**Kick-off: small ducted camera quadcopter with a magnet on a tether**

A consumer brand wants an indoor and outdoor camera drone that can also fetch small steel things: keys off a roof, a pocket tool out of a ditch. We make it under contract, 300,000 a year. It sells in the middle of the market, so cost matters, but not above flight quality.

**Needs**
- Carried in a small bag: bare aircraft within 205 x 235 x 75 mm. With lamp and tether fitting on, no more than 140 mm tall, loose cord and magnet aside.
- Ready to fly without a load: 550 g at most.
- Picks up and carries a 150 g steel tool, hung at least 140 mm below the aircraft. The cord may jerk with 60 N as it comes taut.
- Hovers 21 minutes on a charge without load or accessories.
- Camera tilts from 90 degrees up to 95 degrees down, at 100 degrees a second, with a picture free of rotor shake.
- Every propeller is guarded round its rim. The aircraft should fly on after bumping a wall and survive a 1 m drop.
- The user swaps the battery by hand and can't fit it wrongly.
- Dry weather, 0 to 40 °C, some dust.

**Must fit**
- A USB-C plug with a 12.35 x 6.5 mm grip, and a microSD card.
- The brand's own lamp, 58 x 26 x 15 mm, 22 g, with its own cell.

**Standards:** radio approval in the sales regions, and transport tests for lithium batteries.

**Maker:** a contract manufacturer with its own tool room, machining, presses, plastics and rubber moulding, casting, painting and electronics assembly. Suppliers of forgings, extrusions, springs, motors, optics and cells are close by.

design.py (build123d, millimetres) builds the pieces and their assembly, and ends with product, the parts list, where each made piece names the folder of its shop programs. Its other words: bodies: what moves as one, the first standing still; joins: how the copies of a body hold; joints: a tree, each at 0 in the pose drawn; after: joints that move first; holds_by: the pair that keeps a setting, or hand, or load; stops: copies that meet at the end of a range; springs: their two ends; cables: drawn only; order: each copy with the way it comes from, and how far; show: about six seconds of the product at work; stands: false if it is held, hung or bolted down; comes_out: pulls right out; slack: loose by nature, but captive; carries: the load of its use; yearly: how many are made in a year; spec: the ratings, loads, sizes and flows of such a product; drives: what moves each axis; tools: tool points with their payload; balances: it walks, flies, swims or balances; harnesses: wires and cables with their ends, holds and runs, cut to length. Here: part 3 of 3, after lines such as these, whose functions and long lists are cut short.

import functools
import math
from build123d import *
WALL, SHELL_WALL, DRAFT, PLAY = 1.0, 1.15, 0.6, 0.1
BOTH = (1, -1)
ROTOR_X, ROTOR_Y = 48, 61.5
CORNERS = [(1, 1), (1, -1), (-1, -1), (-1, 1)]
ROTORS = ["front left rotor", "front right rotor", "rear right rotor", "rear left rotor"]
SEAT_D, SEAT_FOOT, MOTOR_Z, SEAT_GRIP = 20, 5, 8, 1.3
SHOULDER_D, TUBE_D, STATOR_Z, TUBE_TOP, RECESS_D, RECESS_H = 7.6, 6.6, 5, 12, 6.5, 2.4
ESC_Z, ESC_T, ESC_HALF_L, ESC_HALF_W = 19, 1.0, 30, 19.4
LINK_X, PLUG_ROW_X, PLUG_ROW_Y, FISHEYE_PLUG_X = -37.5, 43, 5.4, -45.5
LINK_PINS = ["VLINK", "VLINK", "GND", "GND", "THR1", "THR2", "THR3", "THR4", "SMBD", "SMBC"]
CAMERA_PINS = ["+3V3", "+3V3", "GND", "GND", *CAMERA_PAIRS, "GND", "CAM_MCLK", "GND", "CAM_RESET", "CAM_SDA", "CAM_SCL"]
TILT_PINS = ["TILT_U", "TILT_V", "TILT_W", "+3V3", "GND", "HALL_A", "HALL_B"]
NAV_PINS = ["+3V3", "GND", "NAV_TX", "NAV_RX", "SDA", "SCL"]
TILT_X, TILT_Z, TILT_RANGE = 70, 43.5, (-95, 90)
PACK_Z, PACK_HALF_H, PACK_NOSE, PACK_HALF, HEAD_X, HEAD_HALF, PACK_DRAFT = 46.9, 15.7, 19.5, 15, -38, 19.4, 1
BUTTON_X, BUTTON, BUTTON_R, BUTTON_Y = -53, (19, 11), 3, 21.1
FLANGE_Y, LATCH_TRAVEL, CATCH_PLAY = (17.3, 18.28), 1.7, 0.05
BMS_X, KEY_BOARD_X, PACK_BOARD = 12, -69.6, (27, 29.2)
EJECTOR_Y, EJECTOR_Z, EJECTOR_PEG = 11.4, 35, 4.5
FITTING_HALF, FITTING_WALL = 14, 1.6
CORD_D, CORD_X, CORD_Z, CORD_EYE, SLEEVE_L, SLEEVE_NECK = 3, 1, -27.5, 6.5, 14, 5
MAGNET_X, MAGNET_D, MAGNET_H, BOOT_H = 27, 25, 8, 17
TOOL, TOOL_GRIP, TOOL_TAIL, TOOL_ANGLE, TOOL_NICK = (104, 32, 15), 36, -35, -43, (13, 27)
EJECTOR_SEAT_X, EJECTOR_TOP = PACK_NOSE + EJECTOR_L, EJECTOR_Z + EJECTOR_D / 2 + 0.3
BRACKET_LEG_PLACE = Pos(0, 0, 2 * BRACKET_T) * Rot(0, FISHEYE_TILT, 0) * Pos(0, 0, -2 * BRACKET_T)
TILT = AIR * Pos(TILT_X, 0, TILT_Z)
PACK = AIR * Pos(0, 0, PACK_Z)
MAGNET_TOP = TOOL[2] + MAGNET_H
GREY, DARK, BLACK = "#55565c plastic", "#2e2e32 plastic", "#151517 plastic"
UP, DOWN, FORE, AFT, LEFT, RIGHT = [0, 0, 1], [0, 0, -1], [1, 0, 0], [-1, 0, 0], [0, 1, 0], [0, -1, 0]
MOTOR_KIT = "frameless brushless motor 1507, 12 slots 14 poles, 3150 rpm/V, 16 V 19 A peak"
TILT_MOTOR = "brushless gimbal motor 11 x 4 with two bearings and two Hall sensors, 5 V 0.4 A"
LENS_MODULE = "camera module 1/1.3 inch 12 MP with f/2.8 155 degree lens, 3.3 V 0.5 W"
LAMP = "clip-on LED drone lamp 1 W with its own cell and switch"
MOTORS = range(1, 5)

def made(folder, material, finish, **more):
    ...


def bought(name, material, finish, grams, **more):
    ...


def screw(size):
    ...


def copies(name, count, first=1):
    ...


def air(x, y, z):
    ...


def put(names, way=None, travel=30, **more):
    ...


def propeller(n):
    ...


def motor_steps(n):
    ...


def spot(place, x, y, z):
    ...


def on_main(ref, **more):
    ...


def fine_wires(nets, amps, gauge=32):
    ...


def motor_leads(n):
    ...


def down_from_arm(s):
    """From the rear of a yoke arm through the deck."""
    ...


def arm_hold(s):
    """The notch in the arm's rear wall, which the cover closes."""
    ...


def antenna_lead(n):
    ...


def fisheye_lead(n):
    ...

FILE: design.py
HARNESSES = [
    *[motor_leads(n) for n in MOTORS], *[antenna_lead(n) for n in MOTORS], *[fisheye_lead(n) for n in (1, 2)],
    {"name": "Board link", "after": "@motor board", "ends": {"a": on_main("J1", keyed="length"), "b": {"board": "Motor board-1", "ref": "J6"}},
     "runs": [["a", 19, air(LINK_X - 3, 0, ESC_Z + 1), "b"]], "wires": fine_wires(LINK_PINS, 0.6, 28)},
    {"name": "Camera cable", "after": "Pivot liner-1",
     "ends": {"a": {"board": "Image board-1", "ref": "J1", "out": [-0.5, -1, 0], "after": "@imager"}, "b": on_main("J2", out=UP, after="@guard")},
     "holds": {"arm": arm_hold(-1)},
     "runs": [["a", 42, spot(TILT, 0, -8, 0), spot(TILT, 0, -15, 0), spot(TILT, -4, -17.8, 0), "arm", 45, *down_from_arm(-1), "b"]],
     "wires": fine_wires(CAMERA_PINS[:4], 0.1, 36),
     "cables": [{"kind": "micro-coax AWG42", "d": 0.3, "from": "a", "to": "b", "cores": [[net, str(k), str(k), "grey", 0.01]]}
                for k, net in enumerate(CAMERA_PINS[4:], 5)]},
    {"name": "Tilt motor cable", "after": "Tilt motor screw-1",
     "ends": {"a": {"on": "Tilt motor stator-1", "by": "lead", "at": spot(TILT, -11.5, 16, 0), "out": AFT, "row": UP, "pitch": 0.65}, "b": on_main("J3", after="@guard")},
     "holds": {"arm": arm_hold(1)}, "runs": [["a", 7.5, "arm", 45, *down_from_arm(1), "b"]], "wires": fine_wires(TILT_PINS, 0.3)},
    {"name": "Navigation cable", "after": "@motor board", "ends": {"a": {"board": "Navigation board-1", "ref": "J1"}, "b": on_main("J4")},
     "runs": [["a", 66, air(40, 0, 33), air(49, 0, 24), air(46, 0, 15), air(37, 0, 22), "b"]], "wires": fine_wires(NAV_PINS, 0.05)},
    {"name": "Key cable", "after": "Key board-1", "ends": {"a": {"board": "Battery board-1", "ref": "J2"}, "b": {"board": "Key board-1", "ref": "J1"}},
     "runs": [["a", 84, *[spot(PACK, x, 0, PACK_HALF_H - WALL - 0.35) for x in (BMS_X - 4, KEY_BOARD_X + 4)], "b"]],
     "cables": [{"kind": "FFC 6-way 0.5 pitch", "from": "a", "to": "b", "amps": 0.02}]},
]

product = {
    "name": "Ducted camera quadcopter with tethered magnet",
    "yearly": 300000,
    "pieces": {
        "Lower frame": made("lower_frame", "PA6-GF30", "#46474c plastic"),
        "Guard frame": made("guard_frame", "PC-ABS", GREY),
        "Top shell": made("top_shell", "PC-ABS", GREY),
        "Heat sink": made("heat_sink", "aluminium A380", "dark grey paint"),
        "Range window": made("range_window", "PC", "clear"),
        "Status light guide": made("status_guide", "PC", "clear"),
        "Port cover": made("port_cover", "TPE", "#46474c plastic"),
        "Motor base": made("motor_base", "aluminium 6061-T6", "aluminium"),
        "Bell cap": made("bell_cap", "aluminium 6061-T6", "black anodised aluminium"),
        "Flux ring": made("flux_ring", "free-cutting steel 11SMnPb30", "dark grey paint"),
        "Motor shaft": made("motor_shaft", "stainless steel 420", "stainless steel"),
        "Shaft collar": made("shaft_collar", "brass C360", "brass"),
        "Propeller CW": made("propeller_cw", "PA6", DARK),
        "Propeller CCW": made("propeller_ccw", "PA6", DARK),
        "Main board": made("main_board", "FR4", "black plastic"),
        "Motor board": made("motor_board", "FR4", "black plastic"),
        "Image board": made("image_board", "FR4", "black plastic"),
        "Navigation board": made("nav_board", "FR4", "black plastic"),
        "Battery board": made("battery_board", "FR4", "green plastic"),
        "Key board": made("key_board", "FR4", "green plastic"),
        "Antenna": made("antenna", "FR4", "black plastic"),
        "Chip thermal pad": made("chip_pad", "silicone", "#7fc4d8 plastic"),
        "Sink thermal pad": made("sink_pad", "silicone", "#7fc4d8 plastic"),
        "Shield": made("shield", "copper", "copper"),
        "Radio shield": made("radio_shield", "copper", "copper"),
        "Sensor bracket": made("sensor_bracket", "aluminium 5052-H32", "aluminium"),
        "Yoke": made("yoke", "PC-ABS", BLACK),
        "Damper": made("damper", "silicone", "grey rubber"),
        "Arm cover": made("arm_cover", "PC-ABS", DARK),
        "Pivot": made("pivot", "brass C360", "brass"),
        "Camera front": made("camera_front", "PC-ABS", "#222225 plastic"),
        "Camera back": made("camera_back", "aluminium A380", "black paint"),
        "Navigation tray": made("nav_tray", "PC-ABS", BLACK),
        "Navigation lid": made("nav_lid", "PC-ABS", BLACK),
        "Navigation isolator": made("nav_isolator", "silicone", "grey rubber"),
        "Barometer foam": made("barometer_foam", "foam", "black foam"),
        "Pack lower half": made("pack_lower", "PC-ABS V0", GREY),
        "Pack upper half": made("pack_upper", "PC-ABS V0", GREY),
        "Cell foam": made("cell_foam", "foam", "black foam"),
        "Power key": made("power_key", "silicone", "#46474c plastic"),
        "Charge light guide": made("charge_guide", "PC", "clear"),
        "Latch button": made("latch_button", "acetal (POM)", GREY),
        "Latch spring": made("latch_spring", "stainless spring steel 301", "stainless steel", flexible=True),
        "Ejector spring": made("ejector_spring", "spring steel", "steel"),
        "Belly fitting": made("belly_fitting", "PA6", BLACK),
        "Cord sleeve": made("cord_sleeve", "rubber EPDM", "black rubber"),
        "Knot boot": made("knot_boot", "rubber EPDM", "black rubber"),
        "Stator core": bought(MOTOR_KIT, "electrical steel M270-35A", "#4f7a3a paint", 3.8),
        "Stator winding": bought(MOTOR_KIT, "copper", "copper", 2.2),
        "Rotor magnets": bought(MOTOR_KIT, "neodymium", "nickel", 2.3),
        "Motor bearing outer": bought("flanged ball bearing F682ZZ 2 x 5 x 2.3", "bearing steel 100Cr6", "steel", 0.15),
        "Motor bearing inner": bought("flanged ball bearing F682ZZ 2 x 5 x 2.3", "bearing steel 100Cr6", "steel", 0.08),
        "Shim": bought("shim washer 2 x 2.9 x 0.1", "phosphor bronze", "bronze", 0.003),
        "Processor": bought("flight and video processor BGA 14 x 14 with its own core regulator, 3.3 V 3 W", "epoxy", BLACK, 0.6),
        "Range sensor": bought("infrared time-of-flight module 10 m, 3.3 V", "epoxy", BLACK, 0.3),
        "Battery plug": bought("blade battery plug 6-way, board mount, 30 A", "PA6-GF30", BLACK, 3),
        "Battery socket": bought("blade battery socket 6-way, board mount, 30 A", "PA6-GF30", BLACK, 1.8),
        "Fisheye camera": bought("fisheye camera module 8 x 8 with flat lead, 3.3 V 0.15 W", "epoxy", BLACK, 0.7),
        "Tilt motor stator": bought(TILT_MOTOR, "steel", "steel", 1.8),
        "Tilt motor rotor": bought(TILT_MOTOR, "steel", "steel", 1),
        "Tilt bearing outer": bought("ball bearing MR85ZZ 5 x 8 x 2.5", "bearing steel 100Cr6", "steel", 0.2),
        "Tilt bearing inner": bought("ball bearing MR85ZZ 5 x 8 x 2.5", "bearing steel 100Cr6", "steel", 0.14),
        "Pivot liner": bought("silicone sleeving 3.4 x 4, cut to 7.4", "silicone", "black rubber", 0.03),
        "Lens module": bought(LENS_MODULE, "PC", BLACK, 3.2),
        "Lens glass": bought(LENS_MODULE, "glass", "clear", 0.35),
        "Patch antenna": bought("ceramic GNSS patch antenna 18 x 18 x 2", "ceramic", "#d9c7a8 plastic", 2.8),
        "Cell": bought("lithium-ion pouch cell 3.69 V 2150 mAh 15C", "aluminium", "aluminium", 30),
        "Lamp pad": bought("self-adhesive hook-and-loop pad 48 x 23", "PA6", BLACK, 1),
        "Lamp case": bought(LAMP, "ABS", "#2b3040 paint", 21),
        "Lamp lens": bought(LAMP, "PC", "white plastic", 1),
        "Cord knot": bought("stopper knot in braided nylon cord 3 mm", "PA6", BLACK, 0.2),
        "Knot washer": {"bought": "ISO7089 M5", "finish": "blackened steel"},
        "Pot magnet": bought("neodymium pot magnet 25 x 8 with M4 thread, 150 N", "steel", "nickel", 27,
                             threads=[{"male": False, "d": 4, "pitch": 0.7, "from": [0, 0, MAGNET_H], "to": [0, 0, 1.5]}]),
        "Eye bolt": bought("eye bolt M4 x 5.5", "stainless steel 304", "stainless steel", 2.2,
                           threads=[{"male": True, "d": 4, "pitch": 0.7, "from": [0, 0, 0], "to": [0, 0, -5.5]}]),
        "Tool handles": bought("folding multi-tool", "stainless steel 420", "stainless steel", 125, prop=True),
        "Tool grip": bought("folding multi-tool", "PA6", BLACK, 25, prop=True),
        "Long body screw": screw("TAPPING 1.6x16"), "Short body screw": screw("TAPPING 1.6x5"), "Motor board screw": screw("TAPPING 1.6x5"),
        "Bracket screw": screw("TAPPING 1.6x4"), "Tilt motor screw": screw("TAPPING 1.6x4"), "Camera screw": screw("TAPPING 1.6x12"),
        "Navigation screw": screw("TAPPING 1.6x6"), "Sink screw": screw("ISO7045 M1.6x4"), "Main board screw": screw("ISO7045 M1.6x4"),
        "Motor screw": screw("ISO7045 M2x4"), "Propeller screw": screw("ISO7045 M2x8"), "Fitting screw": screw("ISO7045 M1.6x8"),
    },
    "bodies": {
        "airframe": ["Lower frame-1"],
        **{ROTORS[n - 1]: [f"{name}-{n}" for name in ("Bell cap", "Flux ring", "Rotor magnets", "Motor shaft", "Shim", "Shaft collar")]
           + [propeller(n), *copies("Propeller screw", 2, 2 * n - 1), *copies("Motor bearing inner", 2, 2 * n - 1)] for n in MOTORS},
        "camera": ["Camera front-1", "Camera back-1", "Image board-1", "Lens module-1", "Lens glass-1", *copies("Camera screw", 2),
                   "Pivot-1", "Pivot liner-1", "Tilt bearing inner-1", "Tilt motor rotor-1"],
        "battery": ["Pack lower half-1", "Pack upper half-1", *copies("Cell", 4), *copies("Cell foam", 2), "Battery board-1", "Battery socket-1",
                    "Key board-1", "Power key-1", "Charge light guide-1", *copies("Latch spring", 2)],
        "left button": ["Latch button-1"],
        "right button": ["Latch button-2"],
        "load": ["Cord sleeve-1", "Knot washer-1", "Cord knot-1", "Pot magnet-1", "Eye bolt-1", "Knot boot-1", "Tool handles-1", "Tool grip-1"],
    },
    "joins": [
        *[join for n in MOTORS for join in (
            [f"Stator core-{n}", f"Motor base-{n}", "glue"], [f"Rotor magnets-{n}", f"Flux ring-{n}", "glue"],
            [f"Bell cap-{n}", f"Flux ring-{n}", "press"], [f"Motor shaft-{n}", f"Bell cap-{n}", "press"], [f"Shaft collar-{n}", f"Motor shaft-{n}", "glue"])],
        *[[f"Bell cap-{n}", f"Flux ring-{n}", "glue"] for n in MOTORS],  # the short spigot only centres it
        *[[f"Motor bearing outer-{k}", f"Motor base-{(k + 1) // 2}", "press"] for k in range(1, 9)],
        *[[name, "Lower frame-1", "glue"] for name in ("Range window-1", "Status light guide-1", *copies("Antenna", 4))],
        ["Port cover-1", "Lower frame-1", "press"],
        *[[name, "Main board-1", "solder"] for name in ("Processor-1", "Shield-1", "Radio shield-1", "Range sensor-1")],
        ["Chip thermal pad-1", "Shield-1", "glue"], ["Sink thermal pad-1", "Heat sink-1", "glue"],
        ["Battery plug-1", "Motor board-1", "solder"],
        *[[name, "Sensor bracket-1", "glue"] for name in copies("Fisheye camera", 2)],
        *[[name, other, "snap"] for name in copies("Damper", 4) for other in ("Yoke-1", "Guard frame-1")],
        *[[name, "Yoke-1", "glue"] for name in copies("Arm cover", 2)],
        ["Tilt bearing outer-1", "Yoke-1", "glue"], ["Tilt bearing inner-1", "Pivot-1", "press"],
        ["Pivot liner-1", "Pivot-1", "press"], ["Pivot-1", "Camera front-1", "glue"], ["Tilt motor rotor-1", "Camera front-1", "glue"],
        ["Lens module-1", "Image board-1", "solder"],
        ["Patch antenna-1", "Navigation board-1", "solder"], ["Barometer foam-1", "Navigation tray-1", "glue"],
        ["Battery socket-1", "Battery board-1", "solder"], ["Pack upper half-1", "Pack lower half-1", "weld"],  # ultrasonic
        *[[name, "Battery board-1", "solder"] for name in copies("Cell", 4)],
        *[[name, under, "glue"] for name, under in zip(copies("Cell", 4), ["Pack lower half-1", *copies("Cell", 3)])],  # so that a crash doesn't load the tabs
        *[[name, "Guard frame-1", "press"] for name in copies("Ejector spring", 2)],  # the end coils grip the peg
        *[[name, "Pack upper half-1", "glue"] for name in copies("Cell foam", 2)],
        ["Lamp pad-1", "Top shell-1", "glue"], ["Lamp case-1", "Lamp pad-1", "glue"],
        ["Lamp lens-1", "Lamp case-1", "glue"], ["Knot washer-1", "Cord sleeve-1", "press"],
        ["Knot boot-1", "Pot magnet-1", "glue"], ["Tool handles-1", "Pot magnet-1", "magnet"],
    ],
    "joints": [
        *[{"name": name, "type": "hinge", "on": "airframe", "moves": name, "at": air(x * ROTOR_X, y * ROTOR_Y, MOTOR_Z + STATOR_Z), "axis": UP}
          for name, (x, y) in zip(ROTORS, CORNERS)],
        {"name": "camera tilt", "type": "hinge", "on": "airframe", "moves": "camera", "at": air(TILT_X, 0, TILT_Z), "axis": RIGHT, "range": TILT_RANGE},
        {"name": "battery", "type": "slide", "on": "airframe", "moves": "battery", "at": air(BUTTON_X, 0, PACK_Z), "axis": AFT, "range": [0, 100],
         "comes_out": True, "after": {"left latch": LATCH_TRAVEL, "right latch": LATCH_TRAVEL}, "holds_by": ["Latch button-2", "Top shell-1"]},
        *[{"name": f"{side} latch", "type": "slide", "on": "battery", "moves": f"{side} button", "at": air(BUTTON_X, s * HEAD_HALF, PACK_Z),
           "axis": [0, -s, 0], "range": [0, LATCH_TRAVEL]} for side, s in (("left", 1), ("right", -1))],
        {"name": "tether", "type": "ball", "on": "airframe", "moves": "load", "at": air(CORD_X, 0, CORD_Z + FITTING_WALL / 2), "axis": UP, "slack": True},
    ],
    "stops": [{"joint": f"{side} latch", "at": at, "between": [f"Latch button-{n}", "Pack lower half-1"]}
              for n, side in ((1, "left"), (2, "right")) for at in (0, LATCH_TRAVEL)],
    "springs": [{"copy": f"Latch spring-{n}", "from": ["battery", air(BUTTON_X, s * PACK_HALF, PACK_Z)],
                 "to": [f"{side} button", air(BUTTON_X, s * FLANGE_Y[0], PACK_Z)]} for n, side, s in ((1, "left", 1), (2, "right", -1))]
    + [{"copy": f"Ejector spring-{n}", "from": ["airframe", air(EJECTOR_SEAT_X, s * EJECTOR_Y, EJECTOR_Z)],
        "to": ["battery", air(PACK_NOSE, s * EJECTOR_Y, EJECTOR_Z)]} for n, s in enumerate(BOTH, 1)],
    # Hover with the load takes 18,400 rpm and 0.015 N m. Peak is one rotor's 18 A limit, drawn as it speeds up or brakes; speed is the motor's own.
    # Each controller meters its shunt and caps its steady draw at 7.5 A, which is 27,000 rpm in still air and the pack's 30 A for all four.
    "drives": [
        *[{"joint": ROTORS[n - 1], "by": [f"Stator core-{n}", f"Rotor magnets-{n}"], "rated": 0.02, "peak": 0.055, "speed": 37000 * 6} for n in MOTORS],
        {"joint": "camera tilt", "by": ["Tilt motor stator-1", "Tilt motor rotor-1"], "rated": 0.0015, "peak": 0.003, "speed": 100},
    ],
    "tools": [{"on": "Pot magnet-1", "at": [MAGNET_X, 0, TOOL[2]], "payload_kg": 0.15}],
    "balances": True,
    "stands": False,
    "harnesses": HARNESSES,

    # VBAT, 14.76 V, 6 A in hover, 10 A with the load, 30 A peak: four cells, battery board (40 A fuse, two high-side switches, gauge, shunt), blade plug, motor board.
    #   Rotor motors 1 to 4: one controller, three half bridges and a shunt each on the motor board, by Motor leads 1 to 4; they sense by back EMF.
    #   VLINK, 1.2 A behind a 2 A fuse: main board, by the Board link, which also carries the battery's bus and the four throttles, on whose wires the controllers report the rotors' speeds.
    # VBUS, 5 to 20 V, 2 A, from the USB-C socket: charger U7 of the main board, which feeds the pack 1 A up to 16.8 V through VLINK.
    # +5V, 0.4 A, from U22 of the main board: tilt motor driver U4, by the Tilt motor cable, with both Hall sensors.
    # +3V3, 1.5 A, from U21 of the main board: processor, flash memory, card, range sensor, camera and its gyro (Camera cable),
    #   fisheyes (Fisheye leads 1 and 2), and receiver, gyro and barometer (Navigation cable).
    # +3V3_RF, 0.7 A, from U23 of the main board: transceiver, its reference and both front ends (Antenna leads 1 to 4).
    # The power key (Key cable) has the gauge close or open its switches, which cut every drive.
    # The lamp has its own cell.
    "cables": [{"d": CORD_D, "finish": "black fabric", "through": [
        ["load", air(CORD_X, 0, CORD_Z + 5), DOWN], ["load", air(CORD_X, 0, CORD_Z - SLEEVE_L), [0.08, 0, -1]],
        ["load", [MAGNET_X, 0, MAGNET_TOP + BOOT_H], [0.08, 0, -1]], ["load", [MAGNET_X, 0, MAGNET_TOP + 11], DOWN]]}],
    "order": [
        *[step for n in MOTORS for step in motor_steps(n)],
        {"group": "main board", "steps": [put("Main board-1"), put(["Processor-1", "Range sensor-1"], DOWN), put("Chip thermal pad-1", DOWN), put("Shield-1", DOWN),
                                          put("Radio shield-1", UP)]},
        {"group": "motor board", "steps": [put("Motor board-1"), put("Battery plug-1", UP)]},
        {"group": "fisheyes", "steps": [put("Sensor bracket-1"), put(copies("Fisheye camera", 2), list(Plane(BRACKET_LEG_PLACE).z_dir))]},
        {"group": "imager", "steps": [put("Image board-1"), put(["Lens module-1", "Lens glass-1"], FORE)]},
        {"group": "camera", "steps": [put("Camera front-1"), put("@imager", AFT), put("Camera back-1", AFT), put(copies("Camera screw", 2), AFT)]},
        # The pivot is pressed in with the bearing's inner ring on a hollow anvil; both then slide into their bonded seats.
        {"group": "idle pivot", "steps": [put(["Tilt bearing outer-1", "Tilt bearing inner-1"]), put("Pivot-1", RIGHT)]},
        {"group": "gimbal", "steps": [
            put("Yoke-1"), put("@camera", FORE), put("@idle pivot", RIGHT), put("Pivot liner-1", RIGHT),
            put(["Tilt motor stator-1", "Tilt motor rotor-1"], LEFT), put(copies("Tilt motor screw", 2), LEFT),
            put("Arm cover-1", LEFT), put("Arm cover-2", RIGHT)]},
        {"group": "guard", "steps": [put("Guard frame-1"), put(copies("Ejector spring", 2), path=[[-6, 0, 0], [0, 0, 30]]),
                                     put(copies("Damper", 4), UP), put("@gimbal", UP, 40)]},  # both sides of the deck are open, to pull the dampers' tails
        {"group": "receiver", "steps": [put("Navigation board-1"), put("Patch antenna-1", UP), put("Navigation isolator-1", DOWN)]},
        {"group": "navigation unit", "steps": [put("Navigation tray-1"), put("Barometer foam-1", UP), put("@receiver", UP), put("Navigation lid-1", UP)]},
        {"group": "cells", "steps": [put("Battery board-1"), put("Battery socket-1", FORE), *[put(name, AFT, 90) for name in copies("Cell", 4)]]},
        {"group": "pack lid", "steps": [put("Pack upper half-1"), put(copies("Cell foam", 2), DOWN)]},
        {"group": "pack", "steps": [
            put("Pack lower half-1"), put("@cells", UP, 40), put(["Power key-1", "Charge light guide-1"], path=[[1.5, 0, 0], [0, 0, 30]]), put("Key board-1", UP),
            put(copies("Latch button", 2), UP), put(copies("Latch spring", 2), UP), put("@pack lid", UP)]},
        {"group": "magnet", "steps": [put("Pot magnet-1"), put("Eye bolt-1", UP), put("Knot boot-1", UP)]},
        {"group": "aircraft", "steps": [
            put("Lower frame-1"),
            put(["Range window-1", "Status light guide-1", "Heat sink-1", *copies("Antenna", 4)], UP),
            put(copies("Sink screw", 2), DOWN),
            *[put(f"@motor {n}", UP) for n in MOTORS],
            put(copies("Motor screw", 12), DOWN),
            put("@fisheyes", path=[[0.8, 0, 1.3], [0, 0, 30]]), put(copies("Bracket screw", 2), UP),
            put("Sink thermal pad-1", UP), put("@main board", path=[[0, -0.3, 0], [0, 0, 30]]), put(copies("Main board screw", 4), UP),
            put("Port cover-1", path=[[0, 3, 0], [0, 0, 30]]),
            put("@motor board", UP), put(copies("Motor board screw", 4), UP),
            put("@guard", UP, 40), put(copies("Short body screw", 4), DOWN),
            put("@navigation unit", UP), put(copies("Navigation screw", 2), UP),
            put("Top shell-1", UP, 40), put(copies("Long body screw", 4), DOWN, 45),
            put([propeller(n) for n in MOTORS], UP), put(copies("Propeller screw", 8), UP)]},
        put("@pack"), put("@aircraft", FORE, 110, aside={"Latch button-1": [0, -LATCH_TRAVEL, 0], "Latch button-2": [0, LATCH_TRAVEL, 0]}),
        put("Lamp pad-1", UP), put(["Lamp case-1", "Lamp lens-1"], UP),
        put("Belly fitting-1", DOWN), put(copies("Fitting screw", 4), DOWN, 40),
        put("Cord sleeve-1", DOWN), put("Knot washer-1", path=[[0, 0, 2], [0, -30, 0]]), put("Cord knot-1", in_place="tied"),
        put("@magnet", RIGHT), put(["Tool handles-1", "Tool grip-1"], DOWN),
    ],
    "show": [{"move": {**{name: -x * y * 1440 * k for name, (x, y) in zip(ROTORS, CORNERS)}, "camera tilt": tilt, "tether.tilt": swing},
              "seconds": 1.5, "steady": True} for k, (tilt, swing) in enumerate(((-85, 0), (-60, -10), (80, -4), (0, 0)), 1)],
    "carries": [{"on": ["Belly fitting-1"], "newtons": 60}],  # the jerk as the cord comes taut
    # 377 g of aircraft; lamp, fitting and magnet are an estimate. Watts and hours are for hover without them.
    "spec": {"grams": 377 + 65, "volts": 14.76, "watts": 90, "run_hours": 0.35},
}
